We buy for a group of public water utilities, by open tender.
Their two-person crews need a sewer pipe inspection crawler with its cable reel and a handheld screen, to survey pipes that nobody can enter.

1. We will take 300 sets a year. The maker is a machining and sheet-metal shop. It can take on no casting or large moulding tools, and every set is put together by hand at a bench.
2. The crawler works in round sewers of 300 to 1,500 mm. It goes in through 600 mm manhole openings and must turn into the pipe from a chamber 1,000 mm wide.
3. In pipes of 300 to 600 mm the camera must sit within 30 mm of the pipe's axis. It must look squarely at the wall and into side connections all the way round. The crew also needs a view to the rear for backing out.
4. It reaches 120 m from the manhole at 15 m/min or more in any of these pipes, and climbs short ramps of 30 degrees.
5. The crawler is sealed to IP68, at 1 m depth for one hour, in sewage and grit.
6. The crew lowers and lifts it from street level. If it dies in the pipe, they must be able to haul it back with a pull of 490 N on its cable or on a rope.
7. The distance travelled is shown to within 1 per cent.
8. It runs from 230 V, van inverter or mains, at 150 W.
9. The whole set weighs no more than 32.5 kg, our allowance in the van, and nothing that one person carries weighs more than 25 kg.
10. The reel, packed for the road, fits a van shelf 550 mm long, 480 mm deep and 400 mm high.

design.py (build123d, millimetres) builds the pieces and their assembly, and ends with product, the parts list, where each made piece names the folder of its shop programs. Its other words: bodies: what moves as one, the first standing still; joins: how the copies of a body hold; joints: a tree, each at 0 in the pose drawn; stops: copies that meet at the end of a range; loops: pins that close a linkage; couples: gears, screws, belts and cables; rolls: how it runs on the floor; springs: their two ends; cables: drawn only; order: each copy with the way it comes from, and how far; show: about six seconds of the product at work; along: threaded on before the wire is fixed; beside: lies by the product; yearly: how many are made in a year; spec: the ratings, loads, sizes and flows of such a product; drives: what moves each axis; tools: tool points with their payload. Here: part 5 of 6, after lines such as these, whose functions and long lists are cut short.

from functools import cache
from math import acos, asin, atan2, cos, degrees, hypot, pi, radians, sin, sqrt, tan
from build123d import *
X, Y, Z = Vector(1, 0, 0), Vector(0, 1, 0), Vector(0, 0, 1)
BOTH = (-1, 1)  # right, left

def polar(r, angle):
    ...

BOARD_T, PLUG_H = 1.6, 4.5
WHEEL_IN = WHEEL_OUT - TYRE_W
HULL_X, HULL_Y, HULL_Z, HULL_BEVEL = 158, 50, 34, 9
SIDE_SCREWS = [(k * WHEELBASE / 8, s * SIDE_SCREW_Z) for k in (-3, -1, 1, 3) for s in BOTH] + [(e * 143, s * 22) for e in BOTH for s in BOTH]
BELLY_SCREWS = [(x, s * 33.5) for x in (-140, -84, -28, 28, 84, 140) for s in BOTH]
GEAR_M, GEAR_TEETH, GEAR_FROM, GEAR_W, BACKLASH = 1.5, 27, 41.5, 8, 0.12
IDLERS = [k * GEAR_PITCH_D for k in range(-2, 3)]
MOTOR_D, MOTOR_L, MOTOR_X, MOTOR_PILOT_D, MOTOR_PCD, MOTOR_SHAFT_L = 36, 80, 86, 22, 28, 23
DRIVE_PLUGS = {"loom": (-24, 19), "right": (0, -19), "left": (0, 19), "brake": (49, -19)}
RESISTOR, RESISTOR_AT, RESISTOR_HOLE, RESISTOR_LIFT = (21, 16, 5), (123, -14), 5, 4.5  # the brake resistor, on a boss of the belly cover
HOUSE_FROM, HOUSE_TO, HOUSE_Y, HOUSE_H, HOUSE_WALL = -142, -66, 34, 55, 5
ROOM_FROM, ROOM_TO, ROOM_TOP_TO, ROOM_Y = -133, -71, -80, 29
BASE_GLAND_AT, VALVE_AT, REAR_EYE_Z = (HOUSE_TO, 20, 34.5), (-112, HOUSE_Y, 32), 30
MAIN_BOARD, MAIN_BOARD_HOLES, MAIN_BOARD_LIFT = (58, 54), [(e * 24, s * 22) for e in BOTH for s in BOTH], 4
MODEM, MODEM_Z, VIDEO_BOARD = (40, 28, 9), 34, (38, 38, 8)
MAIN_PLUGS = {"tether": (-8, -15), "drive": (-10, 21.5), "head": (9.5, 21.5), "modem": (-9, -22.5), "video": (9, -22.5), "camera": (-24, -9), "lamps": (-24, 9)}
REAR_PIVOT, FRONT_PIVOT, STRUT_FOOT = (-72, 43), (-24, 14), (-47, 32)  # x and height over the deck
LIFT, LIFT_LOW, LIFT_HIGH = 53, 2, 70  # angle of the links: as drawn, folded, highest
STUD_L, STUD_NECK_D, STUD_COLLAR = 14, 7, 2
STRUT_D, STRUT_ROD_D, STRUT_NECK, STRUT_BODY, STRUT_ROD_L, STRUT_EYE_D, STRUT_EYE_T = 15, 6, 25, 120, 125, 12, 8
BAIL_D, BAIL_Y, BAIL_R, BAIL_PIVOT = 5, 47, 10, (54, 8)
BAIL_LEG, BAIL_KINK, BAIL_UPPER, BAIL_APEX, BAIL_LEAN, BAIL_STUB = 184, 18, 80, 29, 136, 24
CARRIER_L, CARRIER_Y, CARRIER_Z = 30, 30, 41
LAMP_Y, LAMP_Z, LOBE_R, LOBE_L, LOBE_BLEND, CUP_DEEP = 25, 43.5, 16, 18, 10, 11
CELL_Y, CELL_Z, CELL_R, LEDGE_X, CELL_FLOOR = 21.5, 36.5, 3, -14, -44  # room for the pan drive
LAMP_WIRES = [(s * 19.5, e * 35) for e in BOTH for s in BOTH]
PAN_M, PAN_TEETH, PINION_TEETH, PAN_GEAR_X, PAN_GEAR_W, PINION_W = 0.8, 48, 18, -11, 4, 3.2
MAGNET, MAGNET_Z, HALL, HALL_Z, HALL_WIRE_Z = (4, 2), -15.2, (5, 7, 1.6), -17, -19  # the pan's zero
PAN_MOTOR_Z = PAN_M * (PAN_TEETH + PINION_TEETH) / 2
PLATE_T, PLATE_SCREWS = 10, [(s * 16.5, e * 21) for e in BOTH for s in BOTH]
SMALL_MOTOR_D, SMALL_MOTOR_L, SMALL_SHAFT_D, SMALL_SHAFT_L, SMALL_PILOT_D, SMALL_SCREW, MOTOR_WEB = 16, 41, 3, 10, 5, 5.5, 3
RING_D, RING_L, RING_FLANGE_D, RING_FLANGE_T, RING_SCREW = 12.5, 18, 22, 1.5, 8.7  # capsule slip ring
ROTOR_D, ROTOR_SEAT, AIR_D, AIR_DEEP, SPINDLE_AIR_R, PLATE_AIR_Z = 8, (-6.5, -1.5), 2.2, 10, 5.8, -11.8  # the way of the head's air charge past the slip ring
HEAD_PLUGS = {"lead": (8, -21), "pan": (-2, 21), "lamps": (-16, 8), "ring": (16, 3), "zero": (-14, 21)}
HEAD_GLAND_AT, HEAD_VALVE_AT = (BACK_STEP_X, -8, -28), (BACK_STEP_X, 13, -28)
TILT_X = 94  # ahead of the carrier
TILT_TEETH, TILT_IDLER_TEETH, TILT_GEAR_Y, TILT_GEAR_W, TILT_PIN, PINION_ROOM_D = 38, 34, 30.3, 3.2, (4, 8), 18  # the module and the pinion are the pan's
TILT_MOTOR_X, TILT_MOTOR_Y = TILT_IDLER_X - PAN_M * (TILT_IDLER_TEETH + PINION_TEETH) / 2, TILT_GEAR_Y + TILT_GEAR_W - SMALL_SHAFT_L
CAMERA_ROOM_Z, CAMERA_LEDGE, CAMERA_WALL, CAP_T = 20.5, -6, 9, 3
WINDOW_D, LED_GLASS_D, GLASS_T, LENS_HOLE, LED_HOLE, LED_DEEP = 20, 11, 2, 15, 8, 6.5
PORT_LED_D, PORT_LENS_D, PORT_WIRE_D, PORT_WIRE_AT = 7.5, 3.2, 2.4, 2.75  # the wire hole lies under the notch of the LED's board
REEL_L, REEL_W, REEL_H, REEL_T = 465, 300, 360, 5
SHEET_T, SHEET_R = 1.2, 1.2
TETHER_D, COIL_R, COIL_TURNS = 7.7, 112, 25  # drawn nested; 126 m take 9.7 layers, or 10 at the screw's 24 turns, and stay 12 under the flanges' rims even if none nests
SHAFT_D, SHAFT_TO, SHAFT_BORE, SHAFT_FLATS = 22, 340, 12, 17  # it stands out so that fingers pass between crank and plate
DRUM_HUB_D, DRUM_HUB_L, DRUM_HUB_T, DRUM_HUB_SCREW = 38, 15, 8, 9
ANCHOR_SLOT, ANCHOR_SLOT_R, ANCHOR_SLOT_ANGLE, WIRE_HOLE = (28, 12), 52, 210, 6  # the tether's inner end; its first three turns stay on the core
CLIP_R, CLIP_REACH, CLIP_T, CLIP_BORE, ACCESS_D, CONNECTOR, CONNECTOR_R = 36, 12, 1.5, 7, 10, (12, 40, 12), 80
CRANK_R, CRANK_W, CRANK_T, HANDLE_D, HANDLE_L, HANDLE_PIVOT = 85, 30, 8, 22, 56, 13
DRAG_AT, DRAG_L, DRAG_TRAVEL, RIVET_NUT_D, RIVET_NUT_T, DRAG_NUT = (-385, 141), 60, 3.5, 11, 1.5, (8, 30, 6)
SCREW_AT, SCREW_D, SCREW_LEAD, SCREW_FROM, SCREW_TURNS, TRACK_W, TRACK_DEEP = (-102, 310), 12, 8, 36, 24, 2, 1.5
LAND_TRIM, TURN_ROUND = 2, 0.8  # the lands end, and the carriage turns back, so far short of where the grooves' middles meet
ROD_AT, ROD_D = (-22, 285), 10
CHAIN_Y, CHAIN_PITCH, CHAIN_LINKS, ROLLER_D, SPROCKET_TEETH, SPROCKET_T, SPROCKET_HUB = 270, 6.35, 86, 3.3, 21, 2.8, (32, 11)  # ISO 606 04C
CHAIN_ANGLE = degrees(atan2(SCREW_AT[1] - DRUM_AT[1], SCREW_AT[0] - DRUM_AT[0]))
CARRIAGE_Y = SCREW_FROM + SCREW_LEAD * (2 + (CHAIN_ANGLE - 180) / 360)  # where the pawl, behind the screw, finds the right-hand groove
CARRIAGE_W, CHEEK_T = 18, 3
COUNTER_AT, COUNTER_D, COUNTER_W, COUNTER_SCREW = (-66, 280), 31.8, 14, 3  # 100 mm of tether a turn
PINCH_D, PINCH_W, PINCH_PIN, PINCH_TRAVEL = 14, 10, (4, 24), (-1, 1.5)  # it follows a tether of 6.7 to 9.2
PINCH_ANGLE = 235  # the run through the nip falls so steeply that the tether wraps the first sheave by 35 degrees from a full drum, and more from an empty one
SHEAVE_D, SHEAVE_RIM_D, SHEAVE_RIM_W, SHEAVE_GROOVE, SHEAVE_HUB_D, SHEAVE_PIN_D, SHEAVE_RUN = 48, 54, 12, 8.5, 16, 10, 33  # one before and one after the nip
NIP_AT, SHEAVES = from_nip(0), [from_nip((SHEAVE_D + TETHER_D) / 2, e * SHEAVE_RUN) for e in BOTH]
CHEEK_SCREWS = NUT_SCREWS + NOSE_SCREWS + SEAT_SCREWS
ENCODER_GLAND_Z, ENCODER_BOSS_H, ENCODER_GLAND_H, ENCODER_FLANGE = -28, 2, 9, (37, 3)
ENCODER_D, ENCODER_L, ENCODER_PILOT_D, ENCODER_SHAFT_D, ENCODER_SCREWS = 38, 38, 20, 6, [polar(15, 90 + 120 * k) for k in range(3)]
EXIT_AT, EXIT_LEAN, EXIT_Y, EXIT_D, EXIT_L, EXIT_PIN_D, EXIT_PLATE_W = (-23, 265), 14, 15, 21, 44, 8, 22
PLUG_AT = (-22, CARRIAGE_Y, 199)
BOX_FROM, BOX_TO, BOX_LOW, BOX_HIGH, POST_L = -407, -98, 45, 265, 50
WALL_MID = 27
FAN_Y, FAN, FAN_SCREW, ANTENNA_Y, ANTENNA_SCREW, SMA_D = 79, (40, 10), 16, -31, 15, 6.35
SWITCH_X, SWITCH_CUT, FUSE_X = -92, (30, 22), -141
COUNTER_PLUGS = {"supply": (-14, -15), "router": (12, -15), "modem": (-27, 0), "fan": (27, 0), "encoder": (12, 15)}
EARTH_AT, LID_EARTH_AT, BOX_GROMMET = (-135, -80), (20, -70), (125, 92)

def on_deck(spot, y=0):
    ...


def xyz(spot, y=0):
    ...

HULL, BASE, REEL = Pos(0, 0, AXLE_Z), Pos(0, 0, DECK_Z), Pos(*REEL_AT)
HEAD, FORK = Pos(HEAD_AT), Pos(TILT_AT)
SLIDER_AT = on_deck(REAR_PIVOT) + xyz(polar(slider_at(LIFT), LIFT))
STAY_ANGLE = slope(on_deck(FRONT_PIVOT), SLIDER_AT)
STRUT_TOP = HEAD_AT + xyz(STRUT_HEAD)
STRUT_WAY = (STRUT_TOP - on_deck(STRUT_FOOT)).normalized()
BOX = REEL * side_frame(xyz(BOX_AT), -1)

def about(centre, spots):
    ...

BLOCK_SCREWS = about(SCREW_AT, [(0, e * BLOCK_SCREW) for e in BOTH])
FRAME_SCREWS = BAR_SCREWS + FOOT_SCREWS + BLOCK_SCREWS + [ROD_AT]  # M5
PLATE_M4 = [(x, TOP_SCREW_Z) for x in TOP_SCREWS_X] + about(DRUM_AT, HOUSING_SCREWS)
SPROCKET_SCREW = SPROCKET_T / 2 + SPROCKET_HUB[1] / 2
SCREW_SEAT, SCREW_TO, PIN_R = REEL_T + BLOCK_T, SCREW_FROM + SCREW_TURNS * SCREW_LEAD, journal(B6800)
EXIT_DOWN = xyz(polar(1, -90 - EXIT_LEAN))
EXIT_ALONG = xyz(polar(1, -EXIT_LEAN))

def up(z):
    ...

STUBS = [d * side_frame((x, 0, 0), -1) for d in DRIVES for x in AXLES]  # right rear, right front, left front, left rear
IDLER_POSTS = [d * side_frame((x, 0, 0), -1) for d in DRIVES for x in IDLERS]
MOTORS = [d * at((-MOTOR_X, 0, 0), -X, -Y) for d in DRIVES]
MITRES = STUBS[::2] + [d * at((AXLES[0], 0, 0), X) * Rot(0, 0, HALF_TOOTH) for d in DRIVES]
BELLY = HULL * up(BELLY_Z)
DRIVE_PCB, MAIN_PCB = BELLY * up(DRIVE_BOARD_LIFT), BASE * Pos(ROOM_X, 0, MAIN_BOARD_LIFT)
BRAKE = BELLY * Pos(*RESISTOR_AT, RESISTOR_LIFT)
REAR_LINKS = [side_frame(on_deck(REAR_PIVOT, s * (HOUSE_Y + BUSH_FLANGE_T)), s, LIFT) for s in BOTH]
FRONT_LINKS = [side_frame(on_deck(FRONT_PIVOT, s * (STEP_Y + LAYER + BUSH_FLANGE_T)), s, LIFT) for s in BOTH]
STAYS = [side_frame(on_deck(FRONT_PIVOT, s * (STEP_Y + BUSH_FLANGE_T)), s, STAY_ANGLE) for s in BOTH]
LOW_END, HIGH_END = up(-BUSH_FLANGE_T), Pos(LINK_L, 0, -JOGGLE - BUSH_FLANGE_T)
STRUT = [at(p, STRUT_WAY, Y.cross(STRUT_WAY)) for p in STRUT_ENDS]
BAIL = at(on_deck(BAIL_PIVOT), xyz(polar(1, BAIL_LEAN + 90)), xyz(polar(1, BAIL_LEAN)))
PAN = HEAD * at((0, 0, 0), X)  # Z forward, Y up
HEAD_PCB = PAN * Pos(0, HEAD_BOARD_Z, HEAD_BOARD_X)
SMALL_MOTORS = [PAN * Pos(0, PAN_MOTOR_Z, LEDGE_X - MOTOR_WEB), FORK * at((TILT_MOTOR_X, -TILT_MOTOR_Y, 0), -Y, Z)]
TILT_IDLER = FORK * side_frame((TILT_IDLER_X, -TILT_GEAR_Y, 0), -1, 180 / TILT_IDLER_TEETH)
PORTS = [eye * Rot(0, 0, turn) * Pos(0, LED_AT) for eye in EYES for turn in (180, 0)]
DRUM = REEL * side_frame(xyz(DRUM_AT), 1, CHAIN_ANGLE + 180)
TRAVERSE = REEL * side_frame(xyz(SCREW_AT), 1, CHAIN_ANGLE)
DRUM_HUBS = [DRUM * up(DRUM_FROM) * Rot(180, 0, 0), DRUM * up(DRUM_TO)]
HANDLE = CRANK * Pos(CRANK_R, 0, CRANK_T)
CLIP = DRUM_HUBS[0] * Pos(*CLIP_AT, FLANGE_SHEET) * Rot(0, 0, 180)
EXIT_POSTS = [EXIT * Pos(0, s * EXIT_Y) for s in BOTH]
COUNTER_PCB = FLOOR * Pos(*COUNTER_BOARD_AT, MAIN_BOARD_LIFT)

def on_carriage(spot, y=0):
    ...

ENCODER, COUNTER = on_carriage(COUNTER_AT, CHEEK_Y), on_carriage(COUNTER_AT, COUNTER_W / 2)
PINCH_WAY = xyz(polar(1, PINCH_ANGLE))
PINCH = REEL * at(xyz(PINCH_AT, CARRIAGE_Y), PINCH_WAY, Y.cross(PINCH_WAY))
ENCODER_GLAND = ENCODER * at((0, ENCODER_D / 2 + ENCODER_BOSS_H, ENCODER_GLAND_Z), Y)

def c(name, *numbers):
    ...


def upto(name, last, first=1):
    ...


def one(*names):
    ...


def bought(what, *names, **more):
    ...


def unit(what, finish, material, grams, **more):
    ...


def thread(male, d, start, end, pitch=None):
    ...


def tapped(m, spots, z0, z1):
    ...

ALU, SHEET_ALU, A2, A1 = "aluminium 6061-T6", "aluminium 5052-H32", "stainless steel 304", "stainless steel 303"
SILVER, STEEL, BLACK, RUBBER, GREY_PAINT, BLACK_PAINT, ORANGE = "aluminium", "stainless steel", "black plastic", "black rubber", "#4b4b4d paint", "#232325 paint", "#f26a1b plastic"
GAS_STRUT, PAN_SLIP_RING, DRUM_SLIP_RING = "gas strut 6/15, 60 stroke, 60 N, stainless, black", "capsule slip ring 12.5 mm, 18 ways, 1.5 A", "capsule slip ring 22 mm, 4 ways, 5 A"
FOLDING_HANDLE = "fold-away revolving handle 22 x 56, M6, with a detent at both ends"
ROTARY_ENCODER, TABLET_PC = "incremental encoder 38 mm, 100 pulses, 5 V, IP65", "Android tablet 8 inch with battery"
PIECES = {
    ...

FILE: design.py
    "Gas strut tube": unit(GAS_STRUT, BLACK_PAINT, A2, 55), "Gas strut rod": unit(GAS_STRUT, BLACK_PAINT, A2, 31),
    "Tether socket": unit("4-pole panel socket M20 x 1.5 with O-ring, coupling thread M30 x 1.5, IP68, 10 A, 1000 N pull", STEEL, A2, 85, threads=[thread(True, 20, (0, 0, 0), (0, 0, -14))]),
    "Tow eye": unit("eye bolt M6", STEEL, A2, 14, threads=[thread(True, 6, (0, 0, 0), (0, 0, -9))]),
    "Test valve": unit("tank valve M8 with seal and cap", STEEL, A2, 6, threads=[thread(True, 8, (0, 0, 0), (0, 0, -5))]),
    "Brake resistor": unit("thick-film power resistor 15 ohm, TO-247 with insulated back, rated 100 W, with leads and plug", BLACK, "PBT-GF30", 4),
    "Gap pad": unit("self-adhesive thermal gap pad 110 x 26, 3 W/mK, 3.5 squeezed to 3", "grey plastic", "silicone", 25),
    "Modem": unit("HomePlug AV modem module for a twisted pair, with Ethernet and line transformer, 12 V 2 W", "dark grey plastic", "FR4", 14),

    "Video encoder": unit("AHD to IP video encoder board 38 x 38, H.264, with serial port, 12 V 2 W", "green plastic", "FR4", 12),
    "Front camera": unit("2 MP AHD camera module 12 V 1.2 W, M12 lens", BLACK, "FR4", 16), "Rear camera": unit("2 MP AHD bullet camera module 15 mm, 12 V 1 W", BLACK, "aluminium", 9),
    "Lamp LED": unit("white LED 3 V 1 W with lens on a 16 mm aluminium board", "white plastic", "aluminium", 2), "Port LED": unit("white LED 3 V 0.5 W with lens on a 7.5 mm aluminium board with a wire notch", "white plastic", "aluminium", 0.4),
    "Lamp glass": unit("toughened glass disc 21 x 3", "clear", "glass", 2.6), "Window": unit("toughened glass disc 20 x 2, coated", "clear", "glass", 1.6), "Port glass": unit("toughened glass disc 11 x 2", "clear", "glass", 0.5),
    "Pan slip ring": unit(PAN_SLIP_RING, BLACK, "PC", 6), "Pan slip ring rotor": unit(PAN_SLIP_RING, BLACK, "PC", 2),
    "Drum slip ring": unit(DRUM_SLIP_RING, BLACK, "PC", 22), "Drum slip ring rotor": unit(DRUM_SLIP_RING, BLACK, "PC", 5),
    "Tether": unit("tether cable 7.7 mm x 126 m, 2 cores of 1.5 mm2 and a twisted pair, aramid and polyurethane, 490 N", ORANGE, "TPU", 7875),
    "Tether plug": unit("4-pole cable plug with spring guard and aramid termination, coupling nut M30 x 1.5, IP68, 10 A, 1000 N pull", "chrome", A2, 190),
    "Tether connector": unit("4-pole inline connector, 10 A, IP67, on a self-adhesive foot", BLACK, "PA6 V0", 9),
    "Chain": unit("roller chain 04C, 86 links with a connecting link", "blackened steel", "steel", 75),
    **{name: unit(f"sprocket 04C, 21 teeth, bore {bore}", "blackened steel", "steel", grams, threads=[thread(False, 6, (SPROCKET_HUB[0] / 2, 0, SPROCKET_SCREW), (bore / 2, 0, SPROCKET_SCREW))])
       for name, bore, grams in (("Drum sprocket", SHAFT_D, 58), ("Screw sprocket", SCREW_D, 86))},
    "Crank handle": unit(FOLDING_HANDLE, STEEL, A2, 28, threads=[thread(True, 6, (0, 0, 0), (0, 0, -CRANK_T))]), "Crank grip": unit(FOLDING_HANDLE, BLACK, "PA6", 35),
    "Rivet nut": unit("knurled blind rivet nut M8, grip 3 to 5.5", STEEL, A2, 6, threads=tapped(8, [(0, 0)], -15, RIVET_NUT_T)),
    "Drag lock nut": unit("flat knurled nut M8, 30 x 6", STEEL, A2, 28, threads=tapped(8, [(0, 0)], 0, 6)),
    "Tether clip": unit("rubber-lined P-clip 7 x 12", STEEL, A2, 5), "Slot liner": unit("rubber edge strip, 70 long", RUBBER, "rubber EPDM", 0.5),
    "Cam spring pin": unit("slotted spring pin ISO 8752 2 x 12", STEEL, "stainless spring steel 301", 0.2), **bought("ISO2338 4x24", "Pinch pin", finish=STEEL, material=A1),
    "Sheave spacer": unit("round spacer 10 x 18, tapped M5", STEEL, A2, 9, threads=tapped(5, [(0, 0)], 0, CARRIAGE_W)), "Earth washer": unit("toothed lock washer DIN 6798 A 4.3", STEEL, A2, 0.1),
    "Drag screw": unit("star knob screw M8 x 60", BLACK, A2, 30, threads=[thread(True, 8, (0, 0, DRAG_L), (0, 0, 0))]),
    "Pawl plug": unit("socket screw plug M12 x 1.5 x 10 with locking patch", STEEL, A2, 7, threads=[thread(True, 12, (0, 0, 0), (0, 0, -10))]),
    "Encoder": unit(ROTARY_ENCODER, BLACK_PAINT, "aluminium", 110, threads=tapped(3, ENCODER_SCREWS, 0, -7)), "Encoder shaft": unit(ROTARY_ENCODER, STEEL, A2, 6),
    "Encoder gland": unit(ROTARY_ENCODER, "nickel", "brass", 4),
    "Lid post": unit("hexagon spacer M3 x 50, male and female", "brass", "brass", 11, threads=[thread(True, 3, (0, 0, 0), (0, 0, -6)), thread(False, 3, (0, 0, POST_L), (0, 0, POST_L - 8))]),
    "Power supply": unit("enclosed power supply 100-240 V to 48 V 150 W", "zinc steel", "aluminium", 480),
    "Router": unit("Wi-Fi router with Ethernet, serial port and antenna socket, 12 V 4 W", "dark grey plastic", "ABS V0", 90),
    "Lid seal": unit("self-adhesive foam strip 4 x 3, EPDM, 1050 long", RUBBER, "foam", 2), "Vent filter": unit("self-adhesive open-cell filter mat 134 x 34 x 3", RUBBER, "foam", 0.5),
    "Access plug": unit("rubber blind grommet 10 for a 1.2 mm wall", RUBBER, "rubber EPDM", 0.6),
    "Fan": unit("fan 40 x 10, 12 V 1 W", BLACK, "PBT-GF30", 14),
    "Antenna base": unit("RP-SMA panel socket with flange", BLACK, "ABS", 4, threads=[thread(True, SMA_D, (0, 0, 4), (0, 0, 9), 0.706)]),
    "Antenna": unit("folding Wi-Fi antenna, RP-SMA", BLACK, "ABS", 10, threads=[thread(False, SMA_D, (0, 0, 4), (0, 0, 10), 0.706)]), "Grommet": unit("rubber grommet 4 x 8 for a 6 mm wall", RUBBER, "rubber EPDM", 0.5),
    "Mains inlet": unit("splash-proof mains inlet IEC 60320 C14, 250 V 10 A, sealed to the panel and, by a boot, to its cord's connector", BLACK, "PA6 V0", 11), "Mains switch": unit("splash-proof rocker switch, 2 poles, 250 V 16 A", BLACK, "PA6 V0", 16),
    "Fuse holder": unit("splash-proof panel fuse holder with a 5 x 20 fuse, 250 V T3.15 A", BLACK, "PA6 V0", 8, threads=[thread(True, 12, (0, 0, 0), (0, 0, -9))]),
    "Fuse holder nut": unit("panel nut M12 x 1.5", BLACK, "PA6 V0", 0.3, threads=tapped(12, [(0, 0)], 0, 3)),
    "Stop button": unit("emergency stop switch 22 mm, latching, 1 NC, 60 V 6 A", "#c0201e plastic", "PA6 V0", 40, threads=[thread(True, 22, (0, 0, 0), (0, 0, -10), 1)]),
    "Stop button nut": unit("panel nut M22 x 1", BLACK, "PA6 V0", 1.5, threads=[thread(False, 22, (0, 0, 0), (0, 0, 5), 1)]),
    "Tablet": unit(TABLET_PC, BLACK, "PC-ABS", 290), "Tablet screen": unit(TABLET_PC, "#1c2128 plastic", "glass", 50),
    "Tie strap": unit("lashing strap 25 mm x 5 m with cam buckle, polyamide, 2500 N", ORANGE, "PA6", 300),
}

WHEEL_NAMES = ["right rear wheel", "right front wheel", "left front wheel", "left rear wheel"]
IDLER_NAMES = [f"{side} idler {k}" for side in ("right", "left") for k in range(1, len(IDLERS) + 1)]
FRAME_N, PLATE_N, SIDE_N, CHEEK_N = len(FRAME_SCREWS), len(PLATE_M4), len(SIDE_SCREWS), len(CHEEK_SCREWS)
mitre_parts = lambda k: c("Mitre gear", k) + c("Mitre key", k)
CLUTCH_PARTS = ("Clutch hub", "Clutch washer", "Clutch disc spring", "Clutch nut")
eye_parts = lambda k: c("Face plate", k) + upto("Face screw", 4 * k, 4 * k - 3) + c("Window", k) + c("Window seal", k) + [n for name in ("Port glass", "Port seal", "Port LED") for n in c(name, 2 * k - 1, 2 * k)]
# The chain runs, but stands with the body that carries its wheels; the pawl swivels in the carriage; tablet and strap are loose, but stand with the reel
BODIES = {
    "hull": one("Hull"),
    **{name: [f"{n}-{k}" for n in ("Axle", "Key", "Axle gear", "Rim", "Tyre", "Hub washer", "Hub screw")] + c("Axle bearing inner ring", k, k + 4)
       + (mitre_parts(k // 2 + 1) + c("Mitre set screw", k // 2 + 1) if k % 2 else []) for k, name in enumerate(WHEEL_NAMES, 1)},
    **{name: c("Idler gear", k) + c("Idler bush", k) for k, name in enumerate(IDLER_NAMES, 1)},
    **{f"{side} motor": c("Drive motor shaft", k) + c("Mitre bearing inner ring", k) + mitre_parts(k + 2) for k, side in enumerate(("right", "left"), 1)},
    "right rear link": c("Rear link", 1) + c("Pivot bush", 1, 2), "left rear link": c("Rear link", 2) + c("Pivot bush", 3, 4),
    "right front link": one("Right front link") + c("Pivot bush", 5, 6), "left front link": one("Left front link") + c("Pivot bush", 7, 8),
    "stays": one("Bridge", "Clamp screw", "Lock screw", "Jam screw") + c("Pivot bush", 9, 10) + upto("Disc spring", 4) + [n for name in ("Stay", "Stay screw", "Friction washer", "Clamp washer") for n in upto(name, 2)],
    "strut tube": one("Gas strut tube", "Strut bush"), "strut rod": one("Gas strut rod") + c("Strut bush", 2), "bail": one("Bail") + upto("Bail nut", 2),
    "carrier": one("Carrier", "Carrier back", "Carrier seal", "Head board", "Bearing plate", "Hall switch", "Pan seal", "Head motor", "Pan slip ring") + c("Gland", 2) + c("Test valve", 2) + c("Long pivot screw", 4)
    + [n for name in ("Carrier screw", "Lamp LED", "Lamp reflector", "Lamp bezel", "Lamp glass", "Glass seal", "Lamp seal", "Bearing plate screw", "Pivot screw") for n in upto(name, 4)]
    + [n for name in ("Carrier dowel", "Head board screw", "Thin bearing outer ring", "Head motor screw", "Slip ring screw") for n in upto(name, 2)],
    "pan motor": one("Pan motor shaft", "Pan pinion", *CLUTCH_PARTS),
    "fork": one("Fork", "Pan spindle", "Pan magnet", "Spindle seal", "Pan slip ring rotor", "Tilt idler pin") + c("Head motor", 2) + c("Head motor screw", 3, 4) + upto("Fork cover screw", 12)
    + [n for name in ("Thin bearing inner ring", "Fork set screw", "Fork cover", "Fork seal", "Small bearing outer ring") for n in upto(name, 2)],
    "tilt motor": one("Tilt motor shaft", "Tilt pinion") + [f"{name}-2" for name in CLUTCH_PARTS], "tilt idler": one("Tilt idler"),
    "camera": one("Camera block", "Drive trunnion", "Wire trunnion", "Front camera", "Camera cap", "Camera gasket") + upto("Camera cap screw", 4) + eye_parts(1)
    + [n for name in ("Small bearing inner ring", "Trunnion nose seal", "Trunnion seal", "Trunnion set screw", "Camera screw") for n in upto(name, 2)],
    "reel": one("Box plate", "Crank plate", "Top cover", "Drag screw", "Drag spring", "Drag pad", "Drag lock nut", "Rivet nut", "Chain", "Guide rod", "Control box", "Box lid", "Lid seal", "Vent filter",
                "Power supply", "Router", "Counter board", "Drum slip ring", "Grommet", "Access plug", "Earth stud",
                "Lid earth stud", "Fan", "Fan hood", "Antenna", "Antenna base", "Mains inlet", "Mains switch", "Fuse holder", "Fuse holder nut", "Stop button", "Stop button nut", "Tablet", "Tablet screen", "Tie strap")
    + [n for name, count in (("Crossbar", 4), ("Foot block", 4), ("Frame screw", 2 * FRAME_N), ("Plate screw", 2 * PLATE_N), ("Clinch nut", 6), ("Drum bearing housing", 2), ("Screw block", 2), ("Lid post", 10),
                             ("Lid screw", 10), ("Unit screw", 6), ("Fan screw", 4), ("Wall screw", 4), ("Box nut", 5), ("Earth washer", 2), ("Earth nut", 2), ("Counter board screw", 4)) for n in upto(name, count)]
    + c("Modem", 2) + upto("Board spacer", 8, 5) + c("Thin bearing outer ring", 3, 4) + c("Small bearing outer ring", 3, 4),
    "drum": one("Drum shaft", "Drum core", "Tether", "Tether clip", "Clip screw", "Tether connector", "Slot liner", "Crank", "Crank handle", "Drum sprocket", "Drum slip ring rotor") + upto("Drum hub", 2) + upto("Drum flange", 2) + upto("Flange screw", 8) + upto("Reel set screw", 3)
    + c("Thin bearing inner ring", 3, 4) + c("Hub washer", 5) + c("Hub screw", 5),
    "grip": one("Crank grip"), "traverse screw": one("Traverse screw", "Near return cam", "Far return cam", "Screw sprocket") + upto("Cam spring pin", 2) + c("Reel set screw", 4) + c("Small bearing inner ring", 3, 4),
    "carriage": one("Nut block", "Pawl", "Pawl plug", "Nose block", "Cheek", "Open cheek", "Encoder", "Encoder gland", "Spring seat", "Pinch spring", "Roller plate") + upto("Cheek screw", 2 * CHEEK_N) + upto("Encoder screw", 3)
    + upto("Sheave screw", 4) + [n for name in ("Sheave spacer", "Roller plate screw", "Roller pin", "Roller screw") for n in upto(name, 2)],
    "plug": one("Tether plug"), "measuring wheel": one("Measuring wheel", "Encoder shaft", "Wheel set screw"), "pinch yoke": one("Pinch yoke") + upto("Pinch pin", 2), "pinch roller": one("Pinch roller"),
    **{f"{name.lower()} {k}": c(name, k) for name in ("Sheave", "Exit roller") for k in (1, 2)},
}


def pairs(first, second, how):
    return [[a, b, how] for a, b in zip(first, second * len(first) if len(second) == 1 else second)]


def each(names, times):
    return [n for n in names for _ in range(times)]


LINKS = upto("Rear link", 2) + one("Right front link", "Left front link")
# Glue: rubber cement for the tyres and the liner; heat-conducting adhesive for the LEDs, the modems and the video encoder; silicone for the rear camera, the slip rings' rotors and the fan hood;
# retaining compound for the clutches' hubs and nuts, the motors' mitre gears, the pan spindle's rear journal and the return cams; epoxy for the drum's core, the magnet and the Hall switch. Gears, seals and the traverse screw are greased.
# The outer rings of the axle and tilt bearings slide in, each against its shoulder, so that covers and trunnions come off by hand.
JOINS = [
    *pairs(upto("Axle bearing inner ring", 8), 2 * upto("Axle", 4), "press"), *pairs(upto("Bracket dowel", 4), one("Hull"), "press"), *pairs(upto("Carrier dowel", 2), one("Carrier"), "press"),
    *pairs(upto("Mitre bearing outer ring", 2), upto("Motor bracket", 2), "press"), *pairs(upto("Mitre bearing inner ring", 2), c("Mitre gear", 3, 4), "glue"),
    *pairs(upto("Axle seal", 4), each(upto("Side cover", 2), 2), "press"), *pairs(upto("Idler pin", 10), one("Hull"), "press"), *pairs(upto("Idler bush", 10), upto("Idler gear", 10), "press"),
    *pairs(upto("Tyre", 4), upto("Rim", 4), "glue"), *pairs(upto("Pivot bush", 10), each(LINKS, 2) + upto("Stay", 2), "press"),
    *pairs(upto("Strut bush", 2), one("Gas strut tube", "Gas strut rod"), "press"), *pairs(one("Modem", "Video encoder", "Rear camera") + c("Port LED", 3, 4), one("Lift base"), "glue"), *pairs(c("Port LED", 1, 2), one("Camera block"), "glue"),
    *pairs(upto("Lamp LED", 4), one("Carrier"), "glue"), ["Pan seal-1", "Carrier-1", "press"], ["Tilt idler pin-1", "Fork-1", "press"],
    *pairs(one("Pan magnet", "Hall switch", "Tether connector", "Lid seal"), one("Pan spindle", "Bearing plate", "Drum flange", "Box lid"), "glue"), *pairs(["Modem-2", "Vent filter-1", "Fan hood-1"], one("Control box"), "glue"),
    *pairs(upto("Thin bearing outer ring", 4), one("Carrier", "Bearing plate") + upto("Drum bearing housing", 2), "press"),
    *pairs(c("Thin bearing inner ring", 1, 3, 4), one("Pan spindle", "Drum shaft", "Drum shaft"), "press"), ["Thin bearing inner ring-2", "Pan spindle-1", "glue"],
    *pairs(c("Small bearing outer ring", 3, 4), upto("Screw block", 2), "press"),
    *pairs(upto("Small bearing inner ring", 4), one("Drive trunnion", "Wire trunnion", "Traverse screw", "Traverse screw"), "press"),
    *pairs(upto("Clutch hub", 2) + one("Pan slip ring rotor", "Drum slip ring rotor"), one("Pan motor shaft", "Tilt motor shaft", "Pan spindle", "Drum shaft"), "glue"),
    *pairs(upto("Clinch nut", 6), one("Top cover"), "press"), ["Lid earth stud-1", "Box lid-1", "press"], ["Rivet nut-1", "Crank plate-1", "crimp"], ["Mains switch-1", "Control box-1", "snap"],
    *pairs(upto("Drum hub", 2), one("Drum core"), "glue"), ["Slot liner-1", "Drum flange-1", "glue"], ["Gap pad-1", "Belly cover-1", "glue"],
    *pairs(one("Near return cam", "Far return cam"), one("Traverse screw"), "glue"), *pairs(upto("Cam spring pin", 2), one("Traverse screw"), "press"),
    *pairs(upto("Pinch pin", 2), one("Pinch yoke"), "press"),
]


def joint(name, on, moves, point, axis, kind="hinge", **more):
    return {"name": name, "type": kind, "on": on, "moves": moves, "at": list(point.position if isinstance(point, Location) else point), "axis": list(axis), **more}


def bail_on(spot, d, side):
    """How far the bail turns until a leg lies on a round of diameter d."""
    reach = on_deck(spot) - on_deck(BAIL_PIVOT)
    return round(degrees(atan2(reach.Z, reach.X) + side * asin((d + BAIL_D) / 2 / reach.length)) - BAIL_LEAN, 1)


BAIL_REST, BAIL_FORWARD = bail_on(REAR_PIVOT, STUD_NECK_D, -1), bail_on((HULL_X - HULL_BEVEL, 0), 0, 1)
JOINTS = [
    *[joint(name, "hull", name, p * up(WHEEL_IN), Y) for name, p in zip(WHEEL_NAMES, STUBS)],
    *[joint(name, "hull", name, p * up(GEAR_FROM), Y) for name, p in zip(IDLER_NAMES, IDLER_POSTS)],
    *[joint(f"{side} motor", "hull", f"{side} motor", p, X) for side, p in zip(("right", "left"), MOTORS)],
    joint("lift", "hull", "right rear link", REAR_LINKS[0], -Y, range=[LIFT_LOW - LIFT, LIFT_HIGH - LIFT], holds_by=["Friction washer-1", "Rear link-1"]),
    joint("carrier level", "right rear link", "carrier", REAR_LINKS[0] * HIGH_END, Y),
    *[joint(name, "hull", name, p, -Y) for name, p in (("left rear link", REAR_LINKS[1]), ("right front link", FRONT_LINKS[0]), ("left front link", FRONT_LINKS[1]), ("stays", STAYS[0]), ("strut tube", STRUT[0]))],
    joint("strut rod", "strut tube", "strut rod", STRUT[0] * up(STRUT_BODY), STRUT_WAY, "slide", range=[-41, 15]),
    # the bail swings freely and falls back onto the studs
    joint("bail", "hull", "bail", BAIL, -Y, range=[BAIL_FORWARD, BAIL_REST], holds_by="posed"),
    # a knock or a hand turns the pan at 1.3 N m and the tilt at 1.1 N m, against their slip clutches; both axes then seek their zero again
    # the Hall switch meets its magnet when the fork is level, where the controller finds its zero
    joint("pan", "carrier", "fork", HEAD, X), joint("pan motor", "carrier", "pan motor", SMALL_MOTORS[0], X),
    # 7 degrees past each end the camera meets the fork's root, where the controller finds its zero at a third of the motor's voltage
    joint("tilt", "fork", "camera", FORK, -Y, range=[-90, 90]), joint("tilt idler", "fork", "tilt idler", TILT_IDLER, -Y), joint("tilt motor", "fork", "tilt motor", SMALL_MOTORS[1], -Y),
    # reel and crawler have no joint: the reel stands on the floor, and only the tether, plugged into the socket, ties the crawler to it for 120 m
    joint("reel stays behind", "hull", "reel", REEL, -X, "slide", range=[0, 500], loose=True),
    joint("drum", "reel", "drum", DRUM * up(REEL_W / 2), Y, holds_by=["Drag pad-1", "Drum flange-2"]), joint("traverse screw", "reel", "traverse screw", TRAVERSE * up(REEL_W / 2), Y),
    joint("grip", "drum", "grip", HANDLE * up(HANDLE_PIVOT), Plane(HANDLE).y_dir, range=[0, 90], holds_by=one("Crank handle", "Crank grip")),
    # the nut block on the screw guides the carriage, and the rod only keeps it from turning; the return cams end the stroke
    joint("level wind", "reel", "carriage", on_carriage(ROD_AT), Y, "slide", range=[round(y - CARRIAGE_Y, 1) for y in (SCREW_FROM + TURN_ROUND, SCREW_TO - TURN_ROUND)]),
    # the plug hangs on the tether's free end, and leaves the carriage with it
    joint("plug", "carriage", "plug", REEL * Pos(*PLUG_AT), Y, slack=True, range=[-5, 5]),
    joint("measuring wheel", "carriage", "measuring wheel", on_carriage(COUNTER_AT), Y), *[joint(f"sheave {k}", "carriage", f"sheave {k}", on_carriage(p), Y) for k, p in enumerate(SHEAVES, 1)],
    # the spring presses the pinch roller on the tether, whose thickness sets the yoke's place
    joint("pinch yoke", "carriage", "pinch yoke", PINCH, PINCH_WAY, "slide", range=list(PINCH_TRAVEL), holds_by="load"), joint("pinch roller", "pinch yoke", "pinch roller", PINCH, Y),
    *[joint(f"exit roller {k}", "carriage", f"exit roller {k}", p * up(EXIT_L / 2), EXIT_DOWN) for k, p in enumerate(EXIT_POSTS, 1)],
]
LOOPS = [*[{"between": [name, "carrier"], "at": list((p * HIGH_END).position), "axis": list(Y)} for name, p in (("left rear link", REAR_LINKS[1]), ("right front link", FRONT_LINKS[0]), ("left front link", FRONT_LINKS[1]))],
         {"between": ["strut rod", "carrier"], "at": list(STRUT_TOP), "axis": list(Y)},
         {"between": ["right rear link", "stays"], "type": "slot", "at": list(SLIDER_AT - Y * (CARRIER_Y + 2.5)), "axis": list(Y), "along": list(xyz(polar(1, LIFT)))}]


def gear_train(k):
    """From the driven axle through five idlers to the other axle of one side."""
    names = [WHEEL_NAMES[2 * k], *IDLER_NAMES[5 * k:5 * k + 5], WHEEL_NAMES[2 * k + 1]]
    gears = c("Axle gear", 2 * k + 1) + upto("Idler gear", 5 * k + 5, 5 * k + 1) + c("Axle gear", 2 * k + 2)
    return [{"follows": ("right motor", "left motor")[k], "drive": names[0], "ratio": 1, "between": c("Mitre gear", k + 3, k + 1)},
            *[{"follows": names[i + 1], "drive": names[i], "ratio": -1, "between": [gears[i + 1], gears[i]]} for i in range(6)]]


COUPLES = [*gear_train(0), *gear_train(1),
           {"follows": "pan motor", "drive": "pan", "ratio": -PAN_TEETH / PINION_TEETH, "between": one("Pan pinion", "Pan spindle")},
           {"follows": "tilt idler", "drive": "tilt", "ratio": -TILT_TEETH / TILT_IDLER_TEETH, "between": one("Tilt idler", "Drive trunnion")},
           {"follows": "tilt motor", "drive": "tilt idler", "ratio": -TILT_IDLER_TEETH / PINION_TEETH, "between": one("Tilt pinion", "Tilt idler")},
           {"follows": "traverse screw", "drive": "drum", "between": one("Screw sprocket", "Drum sprocket"), "belt": "Chain-1"},
           # one stroke, in the right-hand groove; at its end a return cam swings the pawl into the left-hand one and the carriage runs back
           {"follows": "level wind", "drive": "traverse screw", "ratio": -SCREW_LEAD / 360, "between": one("Pawl", "Traverse screw")}]


# ---- Order of assembly
def put(names, way=None, travel=40, **more):
    return {"put": names, **({"from": list(way), "travel": travel} if way is not None else {}), **more}


def by_path(names, *moves):
    return {"put": names, "path": [list(m) for m in moves]}


def group(name, *steps_):
    return {"group": name, "steps": list(steps_)}


def bearing(kind, k):
    return c(f"{kind} bearing inner ring", k) + c(f"{kind} bearing outer ring", k)


def fit_axle(k, out):
    """Both bearings are pressed on by their inner rings, before the axle goes into the hull."""
    driven = [put(c("Mitre key", k // 2 + 1), -Z)] * (k % 2)
    return [group(f"axle {k}", put(c("Axle", k)), put(bearing("Axle", k), -out), *driven, put(c("Key", k), X * -out.Y), put(c("Axle gear", k), out, 70), put(bearing("Axle", k + 4), out, 70)),
            put([f"@axle {k}"], out, 60)]


def fit_side(k, out):
    axles, idlers = (2 * k - 1, 2 * k), range(5 * k - 4, 5 * k + 1)
    return [put(c("Idler pin", *idlers), out), *[s for a in axles for s in fit_axle(a, out)],
            *[s for i in idlers for s in (group(f"idler {i}", put(c("Idler gear", i)), put(c("Idler bush", i), out)), put([f"@idler {i}"], out))],
            group(f"side {k}", put(c("Side cover", k)), put(c("Axle seal", *axles), out), put(c("Side seal", k), -out)),
            put([f"@side {k}"], out, 70), put(upto("Side screw", SIDE_N * k, SIDE_N * (k - 1) + 1), out)]


def fit_motor(k, out, ahead):
    """out: toward the driven side; ahead: along the motor's shaft."""
    lean = (MITRES[k + 1] * Pos(0, -1, 0)).position - MITRES[k + 1].position
    return [by_path(c("Mitre gear", k), out * -17, Z * -60), put(c("Mitre set screw", k), -Z, 50),
            group(f"motor {k}", put(c("Drive motor", k) + c("Drive motor shaft", k)), put(c("Mitre key", k + 2), lean), put(c("Motor plate", k), ahead), put(upto("Motor screw", 4 * k, 4 * k - 3), ahead),
                  group(f"bracket {k}", put(c("Motor bracket", k)), put(bearing("Mitre", k), ahead), put(c("Mitre gear", k + 2), ahead)),
                  put([f"@bracket {k}"], ahead), put(upto("Motor plate screw", 4 * k, 4 * k - 3), -ahead, 100)),
            by_path([f"@motor {k}"], ahead * -6, Z * -60), put(c("Bracket dowel", 2 * k - 1, 2 * k), -Z, 50), put(c("Bracket screw", 2 * k - 1, 2 * k), -Z, 50)]


def fit_eye(k, out):
    ports = (2 * k - 1, 2 * k)
    return [put(c("Port LED", *ports), out), put(c("Port seal", *ports) + c("Window seal", k), out), put(c("Port glass", *ports) + c("Window", k), out), put(c("Face plate", k), out),
            put(upto("Face screw", 4 * k, 4 * k - 3), out)]


def fit_link(name, bushes, out):
    return [group(name, put([name]), put(c("Pivot bush", *bushes), -out)), put([f"@{name}"], out)]


def fit_clamp(name, k, out):
    return [group(name, put(one(name)), *[put(piece, -out) for piece in (c("Disc spring", 2 * k), c("Disc spring", 2 * k - 1), c("Clamp washer", k))]), put([f"@{name}"], out)]


def fit_lamp(k):
    return [group(f"lamp {k}", put(c("Lamp bezel", k)), put(c("Glass seal", k), -X), put(c("Lamp glass", k), -X), put(c("Lamp seal", k), in_place="opened")), put([f"@lamp {k}"], X)]


def fit_trunnion(name, k, out):
    """The O-rings go on after the bearing, and so meet only bores with a lead-in."""
    return [group(name, put(one(name)), put(bearing("Small", k), -out), put(c("Trunnion seal", k) + c("Trunnion nose seal", k), in_place="opened")), put([f"@{name}"], out)]


def fit_pinion(name, k, out):
    hub, *rest = (c(part, k) for part in CLUTCH_PARTS)
    return [group(name, put(hub), *[put(part, -out) for part in (one(name), *rest)]), put([f"@{name}"], out)]


def fit_wheel(k, out):
    return [group(f"wheel {k}", put(c("Rim", k)), put(c("Tyre", k), out, 50)), put([f"@wheel {k}"], out, 60), put(c("Hub washer", k), out), put(c("Hub screw", k), out)]


def fit_hub(k, out):
    return [group(f"hub {k}", put(c("Drum hub", k)), put(c("Drum flange", k), out), put(upto("Flange screw", 4 * k, 4 * k - 3), out)), put([f"@hub {k}"], out, 130), put(c("Reel set screw", k), DRUM_SIDE, 150)]


DRUM_SIDE = xyz(polar(1, CHAIN_ANGLE + 180))
NEAR_BLOCK_SCREWS = c("Frame screw", *(FRAME_SCREWS.index(p) + 1 for p in BLOCK_SCREWS))
CRAWLER_ORDER = [
    put(one("Hull")), *fit_side(1, -Y), *fit_side(2, Y), *fit_motor(1, -Y, -X), *fit_motor(2, Y, X), put(one("Tether socket", "Tow eye"), -X),
    group("belly", put(one("Belly cover")), put(one("Gap pad"), Z), put(one("Drive board", "Brake resistor", "Belly seal"), Z), put(upto("Drive board screw", 4) + one("Resistor screw"), Z)),
    put(["@belly"], -Z), put(upto("Belly screw", len(BELLY_SCREWS)), -Z),
    put(upto("Board spacer", 4), Z), put(one("Main board"), Z), put(upto("Main board screw", 4), Z),
    group("base", put(one("Lift base")), put(one("Video encoder", "Base seal"), -Z, 60), put(one("Modem"), -Z, 60), put(one("Rear camera"), -X), *fit_eye(2, -X), put(one("Test valve"), Y),
          group("strut", put(one("Gas strut tube", "Gas strut rod")), put(upto("Strut bush", 2), -Y)), put(["@strut"], Y, 60), put(c("Long pivot screw", 3), Y, 60), put(one("Gland"), X, 80)),
    put(["@base"], Z, 60), put(upto("Base screw", 6), Z, 70),
    group("stays", put(one("Bridge")), *fit_link("Stay-1", [9], -Y), *fit_link("Stay-2", [10], Y), put(c("Stay screw", 1), -Y), put(c("Stay screw", 2), Y)), put(["@stays"], Z, 220),
    put(c("Friction washer", 2), Y), *fit_link("Rear link-2", [3, 4], Y), *fit_link("Left front link-1", [7, 8], Y), put(c("Rest stud", 2) + c("Long pivot screw", 2), Y), *fit_clamp("Lock screw", 2, Y),
    group("head", put(one("Carrier")), put(bearing("Thin", 1), -X),
          # a tube backs the front bearing's inner ring through the empty seal seat while the spindle is pressed in; the greased seal follows over the spindle's lead-in
          group("spindle", put(one("Pan spindle")), put(one("Pan magnet"), -X)), put(["@spindle"], -X, 70),
          put(one("Pan seal") + upto("Lamp LED", 4), X), put(one("Spindle seal"), in_place="opened"), put(upto("Lamp reflector", 4), X), *[s for k in range(1, 5) for s in fit_lamp(k)],
          group("pan drive", put(one("Bearing plate")), put(bearing("Thin", 2), X), put(one("Head motor", "Pan motor shaft"), -X), put(c("Head motor screw", 1, 2), X),
                *fit_pinion("Pan pinion", 1, X), put(one("Hall switch"), X)),
          put(["@pan drive"], -X), put(upto("Bearing plate screw", 4), -X), put(one("Pan slip ring", "Pan slip ring rotor"), -X, 50), put(upto("Slip ring screw", 2), -X), put(one("Carrier seal") + upto("Carrier dowel", 2), -X),
          group("carrier back", put(one("Carrier back")), put(c("Gland", 2), -X), put(c("Test valve", 2), -X), put(one("Head board"), X), put(upto("Head board screw", 2), X)), put(["@carrier back"], -X), put(upto("Carrier screw", 4), -X),
          put(one("Fork"), X), put(c("Fork set screw", 1), -Y), put(c("Fork set screw", 2), Y),
          put(c("Head motor", 2) + one("Tilt motor shaft"), Y, 80), put(c("Head motor screw", 3, 4), -Y), *fit_pinion("Tilt pinion", 2, -Y), put(one("Tilt idler pin"), -Y),
          group("camera", put(one("Camera block")), put(one("Front camera"), -X, 50), put(upto("Camera screw", 2), -X), put(one("Camera gasket"), -X), put(one("Camera cap"), -X),
                put(upto("Camera cap screw", 4), -X), *fit_eye(1, X)), put(["@camera"], X, 60),
          *fit_trunnion("Drive trunnion", 1, -Y), *fit_trunnion("Wire trunnion", 2, Y), put(upto("Trunnion set screw", 2), -Z), put(one("Tilt idler"), -Y),
          *[s for k, out in ((1, -Y), (2, Y)) for s in (group(f"fork cover {k}", put(c("Fork cover", k)), put(c("Fork seal", k), -out)), put([f"@fork cover {k}"], out), put(upto("Fork cover screw", 6 * k, 6 * k - 5), out))]),
    put(["@head"], X, 120), put(c("Pivot screw", 2, 4), Y), put(c("Long pivot screw", 4), -Y, 60),
    put(c("Friction washer", 1), -Y), *fit_link("Rear link-1", [1, 2], -Y), *fit_link("Right front link-1", [5, 6], -Y),
    put(one("Rest stud", "Long pivot screw") + c("Pivot screw", 1, 3), -Y), *fit_clamp("Clamp screw", 1, -Y), put(one("Jam screw"), xyz(polar(1, STAY_ANGLE + 90))),
    group("bail", put(one("Bail")), put(c("Bail eye", 1), Y, 15), put(c("Bail eye", 2), -Y, 15), put(c("Bail nut", 1), Y, 15), put(c("Bail nut", 2), -Y, 15)),
    by_path(["@bail"], Z * 80, X * 450), put(upto("Bail eye screw", 4), Z),
    *[s for k, out in enumerate((-Y, -Y, Y, Y), 1) for s in fit_wheel(k, out)],
]
REEL_ORDER = [
    group("reel", put(one("Box plate")), put(upto("Crossbar", 4), Y), put(c("Foot block", 1, 2), Y),
          group("near housing", put(c("Drum bearing housing", 1)), put(bearing("Thin", 3), -Y)), put(["@near housing"], Y),
          put(one("Guide rod"), Y), put([name for name in upto("Frame screw", FRAME_N) if name not in NEAR_BLOCK_SCREWS] + upto("Plate screw", PLATE_N, 4), -Y),
          group("drum", put(one("Drum shaft")), *fit_hub(1, -Y), put(one("Slot liner", "Tether connector"), -Y),
                put(one("Drum core"), Y, 330), *fit_hub(2, Y), put(one("Drum sprocket"), Y, 90), put(c("Reel set screw", 3), DRUM_SIDE)), put(["@drum"], Y, 340),
          group("carriage", put(one("Cheek")), put(one("Encoder", "Encoder shaft", "Encoder gland"), Y), put(upto("Encoder screw", 3), -Y), put(one("Measuring wheel"), -Y), put(one("Wheel set screw"), X),
                group("pinch", put(one("Pinch yoke")), put(one("Pinch roller"), -PINCH_WAY), put(upto("Pinch pin", 2), -Y), put(one("Pinch spring"), PINCH_WAY), put(one("Spring seat"), PINCH_WAY)), put(["@pinch"], -Y),
                put(one("Nut block", "Nose block") + upto("Sheave spacer", 2), -Y), put(upto("Cheek screw", 2 * CHEEK_N, CHEEK_N + 1) + c("Sheave screw", 3, 4), Y), put(upto("Sheave", 2), -Y),
                put(one("Open cheek"), -Y), put(upto("Cheek screw", CHEEK_N) + upto("Sheave screw", 2), -Y),
                by_path(one("Roller plate"), EXIT_DOWN * 5, EXIT_ALONG * 40), put(upto("Roller plate screw", 2), EXIT_DOWN), put(upto("Exit roller", 2), EXIT_ALONG), put(upto("Roller pin", 2), EXIT_DOWN, 60),
                put(upto("Roller screw", 2), -EXIT_DOWN)),
          # the level wind is built on the bench, where a tube reaches each bearing's inner ring through its block's bore, and then slides onto the guide rod
          group("level wind", put(one("Traverse screw")), put(one("Near return cam"), -Y), put(one("Far return cam"), Y, 70), put(upto("Cam spring pin", 2), -DRUM_SIDE),
                group("near block", put(c("Screw block", 1)), put(bearing("Small", 3), Y)), put(["@near block"], -Y),
                put(["@carriage"], Y, 280), put(one("Pawl"), -X, 30), put(one("Pawl plug"), -X, 20), put(one("Screw sprocket"), Y), put(c("Reel set screw", 4), -DRUM_SIDE, 15),
                group("far block", put(c("Screw block", 2)), put(bearing("Small", 4), -Y)), put(["@far block"], Y)),
          put(["@level wind"], Y, 300), put(NEAR_BLOCK_SCREWS, -Y), put(one("Chain"), in_place="wound"),
          group("far housing", put(c("Drum bearing housing", 2)), put(bearing("Thin", 4), Y)), put(["@far housing"], Y, 70), put(c("Foot block", 3, 4), Y),
          group("far plate", put(one("Crank plate")), put(one("Rivet nut"), Y)), put(["@far plate"], Y, 70), put(upto("Frame screw", 2 * FRAME_N, FRAME_N + 1) + upto("Plate screw", 2 * PLATE_N, PLATE_N + 4), Y),
          put(one("Crank"), Y), put(c("Hub washer", 5), Y), put(c("Hub screw", 5), Y), put(one("Crank handle", "Crank grip"), Y), put(one("Drag lock nut"), Y),
          group("drag pad", put(one("Drag pad")), put(one("Drag spring"), Y)), put(["@drag pad"], -X, 100), put(one("Drag screw"), Y, 90),
          # the clip's screw is reached through the box plate, also when the tether is changed
          put(one("Tether"), in_place="wound"), put(one("Tether clip"), xyz(polar(1, CHAIN_ANGLE + 90)), 110), put(one("Clip screw"), -Y), put(one("Tether plug"), X, 60),

          group("top", put(one("Top cover")), put(upto("Clinch nut", 3), Y, 10), put(upto("Clinch nut", 6, 4), -Y, 10)), put(["@top"], Z), put(upto("Plate screw", 3), -Y), put(upto("Plate screw", PLATE_N + 3, PLATE_N + 1), Y),
          group("box", put(one("Control box")), put(one("Fan", "Vent filter"), -Y, 60), put(one("Fan hood", "Antenna base"), X), put(upto("Fan screw", 4), -X), put(c("Wall screw", 1, 2), X),
                put(one("Mains inlet", "Stop button"), -X, 50), put(c("Wall screw", 3, 4), -X), put(one("Mains switch", "Fuse holder"), Z),
                put(upto("Box nut", 2), -X, 12), put(one("Antenna"), X), put(c("Box nut", 3, 4) + one("Stop button nut"), X), put(one("Fuse holder nut"), -Z, 30), put(one("Earth stud"), Y),
                put(c("Earth washer", 1), -Y, 60), put(c("Earth nut", 1), -Y, 60)),
          put(["@box"], -Y), put(upto("Lid post", 10), -Y, 60), put(c("Box nut", 5), Y, 12), put(one("Grommet", "Access plug"), -Y, 60),
          put(upto("Board spacer", 8, 5) + c("Modem", 2), -Y, 60), put(one("Counter board"), -Y, 60), put(upto("Counter board screw", 4), -Y, 60),
          put(one("Power supply", "Router"), -Y, 60), put(one("Drum slip ring", "Drum slip ring rotor"), -Y, 70), put(upto("Unit screw", 6), -Y, 60),
          group("lid", put(one("Box lid")), put(one("Lid earth stud"), -Y), put(one("Lid seal"), Y), put(c("Earth washer", 2), Y), put(c("Earth nut", 2), Y)), put(["@lid"], -Y), put(upto("Lid screw", 10), -Y)),
    put(["@reel"], Z, 100), put(one("Tablet", "Tablet screen"), Z, 100), put(one("Tie strap"), Z, 100),
]


def run(body, place, *points):
    return [(body, (place * Pos(*p)).position) for p in points]


def cable(d, finish, *runs):
    stations = [station for stretch in runs for station in stretch]
    spots = [p for _, p in stations]
    ways = [((p - before).normalized() if p != before else Vector()) + ((after - p).normalized() if p != after else Vector()) for before, p, after in zip(spots[:1] + spots, spots, spots[1:] + spots[-1:])]
    return {"d": d, "finish": finish, "through": [[body, list(p), list(way.normalized())] for (body, p), way in zip(stations, ways)]}


def into(body, pcb, spot, rise=3):
    """Straight down into a plug on a board."""
    return run(body, pcb, (*spot, BOARD_T + PLUG_H + rise), (*spot, BOARD_T + PLUG_H))


def in_box(d, finish, *points):
    return cable(d, finish, run("reel", BOX, *points))


def loop(centre, r, start, end):
    """A service loop about centre, from (angle, z) to (angle, z)."""
    count = round(abs(end[0] - start[0]) / 50)
    along = lambda k, i: start[i] + (end[i] - start[i]) * k / count
    return [(*about(centre, [polar(r, along(k, 0))])[0], along(k, 1)) for k in range(count + 1)]


def from_main(d, finish, plug, *points):
    return cable(d, finish, into("hull", MAIN_PCB, MAIN_PLUGS[plug])[::-1], run("hull", MAIN_PCB, *points))


def from_head(d, finish, plug, *points, aside=0):
    return cable(d, finish, into("carrier", HEAD_PCB * Pos(aside, 0), HEAD_PLUGS[plug], 1)[::-1], run("carrier", PAN, *points))


def from_counter(d, finish, plug, *points):
    return cable(d, finish, into("reel", COUNTER_PCB, COUNTER_PLUGS[plug])[::-1], run("reel", BOX, *points))


def on_sheave(k, *angles):
    """The tether's middle, at angles from where the straight run touches the sheave."""
    return [xyz(p) for p in about(SHEAVES[k], [polar((SHEAVE_D + TETHER_D) / 2, PINCH_ANGLE - 180 + angle) for angle in angles])]


def to_port(body, port, side):
    """Up the wire hole, through the notch of a port LED's board and onto the pad on that side."""
    y = -PORT_WIRE_AT - 0.15
    return run(body, port * up(-LED_DEEP), (0.4 * side, y, -6), (0.4 * side, y, 0.4), (0.9 * side, y + 0.4, 1.9), (2.5 * side, -1.2, BOARD_T + 0.3))


def lamp_lead(y, z, *way):
    return from_head(1.2, RUBBER, "lamps", *way, (y, z, -22), (y, z, LEDGE_X), (y, z, 0.3 - CUP_DEEP), (y * 1.03, z * 1.025, 1.7 - CUP_DEEP), (y * 1.08, z * 1.07, 1.7 - CUP_DEEP))


LIVE, NEUTRAL, EARTH, RED = "brown plastic", "blue plastic", "green plastic", "red plastic"
WORLD, (WIRE_Y, WIRE_Z), HEAD_LOOP = Location(), LAMP_WIRES[-1], (0, -6)
CLIP_WAY = CLIP * Pos(0, CLIP_REACH, CLIP_BORE / 2 + CLIP_T)
# Rails
#   230 V, 0.8 A, from a cord with a 30 mA RCD plug: inlet, fuse T3.15 A, two-pole switch, power supply; the earth goes to a stud of its own in the box and to one in the lid, both masked from the paint
#   48 V, 3.1 A: power supply to the counter board, and through the stop button, the drum's slip ring, the tether and the socket to the main board (F1, 4 A); the stop button cuts all drives
#      at full load the crawler takes 103 W, 2.6 A at 40 V: the tether's 3.05 ohms drop 8 V
#   24 V, 3.4 A: drive board U41, for the drive motors; 3.3 V, 0.05 A: a regulator on each board
#   12 V, 1.5 A: main board U1, for the modem, the video encoder, both cameras, the lamps and the head board
#   12 V, 0.7 A: counter board U1, for the router, the box's modem and the fan; 5 V, 0.05 A: counter board U4, for the distance encoder
# Loads
#   drive motors (1.6 A, and 2.4 A for a moment at low speed) and their Hall sensors: drive board U3 and U4, one 8-core lead each on a 3 A plug; the drive loom brings 48 V and CAN
#   brake resistor: drive board J4. U6 and Q1, fed by the motors' own rail, switch it on at 28 V, also in a dead crawler that is hauled back; it takes 52 W, and the tyres skid at 43 W
#   pan and tilt motors (0.2 A; the driver limits them to 0.33 A) and their encoders: head board U4; the tilt motor, the front camera and its two LEDs through the pan slip ring
#   four lamps: head board Q2, 0.6 A; pan zero: head board J5; rear LEDs: main board Q1; distance encoder: counter board J5, the box's only GH plug, whose count goes to the router's serial port
#   pressure sensors, which watch a charge of 0.3 to 1 bar: main board U5 in the hull, head board U5 in carrier, fork and camera
#   video and commands: main board U6 picks a camera for the video encoder, whose serial port carries the commands; Ethernet to the modems, and the tether's twisted pair between them
# Each lead between two halves of a housing has a loop, so that it is plugged with the halves 50 mm apart.
CABLES = [
    # the orange lead from the base to the head: 12 V, CAN and video. With 196 between the glands' mouths it is slack at the top of the lift, and nowhere bends under R20
    cable(6.5, ORANGE, run("hull", BASE * Pos(*BASE_GLAND_AT), (-8, 0, 0), (16, 0, 0), (20, 0, 0), (36, -4, 0)), run("right front link", WORLD, (-9, -5, 143.5), (1, -20, 163)), run("stays", WORLD, (4, -26, 214)),
          run("carrier", HEAD * Pos(*HEAD_GLAND_AT), (-40, -4, -10), (-20, 0, 0), (-16, 0, 0), (8, 0, 0))),
    from_main(2.6, RUBBER, "head", (6, 23, 17), (-2, 25.5, 20), (-13, 25.5, 20), (-21, 25.5, 28), (-13, 25.5, 36), (4, 24, 34), (18, 20, 30.5), (28, 20, 30.5)),
    cable(1.8, RUBBER, run("carrier", HEAD * Pos(*HEAD_GLAND_AT), (8, 0, 0), (17, 0, 0), (24, 8, -1)), into("carrier", HEAD_PCB, HEAD_PLUGS["lead"], 1)),
    # in the hull
    cable(2.6, RUBBER, run("hull", HULL, (-144, 0, 0), (-137, 0, 2), (-122, -1, 15), (-116, -1, 28), (-115.5, -1, 45), (-113, -8, 54)), into("hull", MAIN_PCB, MAIN_PLUGS["tether"])),
    cable(2.6, RUBBER, into("hull", MAIN_PCB, MAIN_PLUGS["drive"])[::-1],
          run("hull", HULL, (-113, 11, 54), (-113.5, 2.5, 44), (-111, 3, 33), (-98, 5, 26), (-84, 8, 23), (-73, 12, 18), (-56, 21, 15), (-20, 22.5, 15), (-10, 22.5, 6), (-19, 21.5, -4)),
          into("hull", DRIVE_PCB, DRIVE_PLUGS["loom"])),
    *[cable(2.4, RUBBER, run("hull", HULL, (s * (MOTOR_X - MOTOR_L), s * 3, 6), (-s, s * 8, 6), (0, s * 17, 8), (10, s * 22.5, 11), (36, s * 22.5, 12), (46, s * 22.5, 3), (36, s * 22.5, -5), (10, s * 21.5, -6)),
            into("hull", DRIVE_PCB, DRIVE_PLUGS[side])) for s, side in zip(BOTH, ("right", "left"))],
    cable(2.4, RED, into("hull", DRIVE_PCB, DRIVE_PLUGS["brake"])[::-1], run("hull", BELLY, (56, -21, 16), (68, -20, 12), (78, -16, 5), (92, -14, 3.5), (105, -14, 4.5)),
          run("hull", BRAKE, (-RESISTOR[0] / 2, 0, RESISTOR[2] / 2))),
    # in the lift base
    from_main(2.6, RUBBER, "video", (11, -18, 15), *loop((4, 0), 16, (-30, 18), (250, 29)), (9, -13, 32), (12, -10, HOUSE_H - HOUSE_WALL - VIDEO_BOARD[2] - MAIN_BOARD_LIFT)),
    from_main(2.6, RUBBER, "modem", (-9, -17, 15), *loop((3, 0), 11, (190, 19), (-20, 32)), (8, -14, 36), (7, MODEM[2] - ROOM_Y, 36)),
    cable(1.6, RUBBER, run("hull", MAIN_PCB, (-10, -11, HOUSE_H - HOUSE_WALL - VIDEO_BOARD[2] - MAIN_BOARD_LIFT), (-10, -13.5, 33), (-10, MODEM[2] - ROOM_Y, 31.5))),
    from_main(1.6, RUBBER, "camera", (-20, -12, 15), (-8, -10, 17), *loop((3, 0), 7, (-90, 19), (120, 25)), (-8, 0.5, 26), (-14.5, 0, 26)),
    *[cable(0.6, finish, into("hull", MAIN_PCB * Pos(0, 1.25 * s + 0.6 * e), MAIN_PLUGS["lamps"])[::-1],
            run("hull", MAIN_PCB * up(-0.4 * s * e), way, (0, s * 7, 14), (13, s * 11, 14), (8, s * 18, 15), (-18, s * 18, 22)), to_port("hull", port, -e))
      for s, port, way in zip(BOTH, PORTS[2:], ((-20, 4, 13), (-19, 8, 13))) for e, finish in zip(BOTH, (RED, RUBBER))],
    # in the head
    *[from_head(1.4, finish, "pan", *loop(HEAD_LOOP, r, (70, -31), (-200, -33)), (-10 + u, 14, -33), (-8 + u, 19, -39), (-5 + u, 16.5, -50), (-3 + u, 17, -58), (u, 22, -60),
                (u, PAN_MOTOR_Z, LEDGE_X - MOTOR_WEB - SMALL_MOTOR_L), aside=u) for u, r, finish in ((-2, 14, RED), (2, 12.5, RUBBER))],
    lamp_lead(-WIRE_Y, WIRE_Z, *loop(HEAD_LOOP, 16, (195, -31), (470, -28)), (-16, 20, -28), (-19, 31, -27)),
    lamp_lead(WIRE_Y, WIRE_Z, *loop(HEAD_LOOP, 18, (195, -30), (370, -29)), (18.5, 20, -28), (19, 31, -27)),
    lamp_lead(-WIRE_Y, -WIRE_Z, *loop(HEAD_LOOP, 17, (135, -31), (-80, -27)), (-10, -29, -27), (-17.5, -33.5, -26)),
    lamp_lead(WIRE_Y, -WIRE_Z, *loop(HEAD_LOOP, 19, (135, -30), (-20, -27)), (19, -22, -28), (19, -31, -27)),
    from_head(2.6, RUBBER, "ring", *loop(HEAD_LOOP, 10, (50, -30), (330, -33)), (5, -5, -31.5), (3, -6, -28.5), (3, -6, LEDGE_X - PLATE_T - RING_FLANGE_T)),
    from_head(1, RED, "zero", *loop(HEAD_LOOP, 19.5, (105, -31), (-60, -30)), (2, -20, -28), (0, HALL_WIRE_Z, -23), (0, HALL_WIRE_Z, LEDGE_X)),
    cable(1.6, RUBBER, run("fork", FORK, (ROTOR_SEAT[1] - TILT_X, 0, 2), (-72, 0, 2), (-64, 7, 3), (-62, 20, 2), (-56, 26, 1), (TILT_MOTOR_X, 21, 0), (TILT_MOTOR_X, SMALL_MOTOR_L - TILT_MOTOR_Y, 0))),
    *[cable(1.2, finish, run("fork", FORK * up(0.7 * e), (ROTOR_SEAT[1] - TILT_X, 2 * e, -2), (-72, e, -2), (-64, 8, -4), (-60, 24, -5), (-50, 31.7, -5), (-38, 31.9, -4), (-12, 31.9, 0), (-4, 31.9, 0), (0, 28, 0)),
            run("camera", FORK * up(0.7 * e), (0, 13.5, 0), (-3, 10.4, 0), (-9, 11, 0), (-13, 7, 0), (-11.5, 2.5, e), (CAMERA_LEDGE - BOARD_T, 2, 2 * e))) for e, finish in zip(BOTH, (RED, RUBBER))],
    *[cable(0.6, finish, run("camera", FORK * Pos(0, 0.4 * s * e), (CAMERA_LEDGE - BOARD_T, 0, s * 13), (-11, 0, s * 14.5), (-10, 0, s * 18.6), (CAMERA_LEDGE, 0, s * 19.1)), to_port("camera", port, e))
      for s, port in zip(BOTH, PORTS) for e, finish in zip(BOTH, (RED, RUBBER))],
    # the tether's free end, its inner end, the lead from there to the slip ring, and the distance encoder's lead
    cable(TETHER_D, ORANGE, run("carriage", REEL * Pos(0, CARRIAGE_Y), (-256, 0, 288), (-140, 0, 288), *on_sheave(0, 35, 17, 0), xyz(NIP_AT), *on_sheave(1, 0, -20), (-25.5, 0, 211)),
          run("plug", REEL * Pos(*PLUG_AT), (0, 0, 0), (0, 0, -8), (0, 0, -70))),
    cable(TETHER_D, ORANGE, run("drum", DRUM_HUBS[0], (*polar(ANCHOR_SLOT_R, ANCHOR_SLOT_ANGLE - 6), 0.5), (*polar(ANCHOR_SLOT_R, ANCHOR_SLOT_ANGLE + 6), 5.5), (*polar(52, ANCHOR_SLOT_ANGLE + 28), 9)),
          run("drum", CLIP_WAY, (9, 0, 0), (0, 0, 0), (-10, 0, 0)), run("drum", DRUM_HUBS[0] * up(DRUM_HUB_SCREW), (48, -50, 0), (72, -41, 0), (CONNECTOR_R, -CONNECTOR[1] / 2, 0))),
    cable(4, RUBBER, run("drum", DRUM_HUBS[0] * up(DRUM_HUB_SCREW), (CONNECTOR_R, CONNECTOR[1] / 2, 0), (66, 48, 0), (20, 62, 0), (-32, 48, 0), (-48, 18, 0), (-36, 2, 0), (-20, 0, 0), (-8, 0, 0), (-1, 0, 4)),
          run("drum", DRUM, (0, 0, 12 - SHEET_T))),
    cable(4, RUBBER, run("carriage", ENCODER_GLAND, (0, 0, 0), (0, 0, ENCODER_GLAND_H + 5)), run("carriage", ENCODER, (3, 48, -42)),
          run("reel", REEL, (-60, 160, 325), (-66, 205, 334), (-68, 224, 346), (-54, 208, 352), (-51, 150, 352), (-51, 85, 352), (-53, 38, 351), (-72, 23, 338), (-112, 23, 337), (-133, 22, 312), (-131, 20, 268), (-127.5, 10, 248)),
          run("reel", BOX, (*BOX_GROMMET, -REEL_T), (*BOX_GROMMET, 8), (113, 93, 25), (80, 96, 28)), into("reel", COUNTER_PCB, COUNTER_PLUGS["encoder"])),
    # in the control box
    in_box(2.4, LIVE, (-132.5, -23, 27), (-123, -15, 35), (-126, 15, 45), (-134, 50, 42), (-141, 72, 29), (FUSE_X, 82, WALL_MID)),
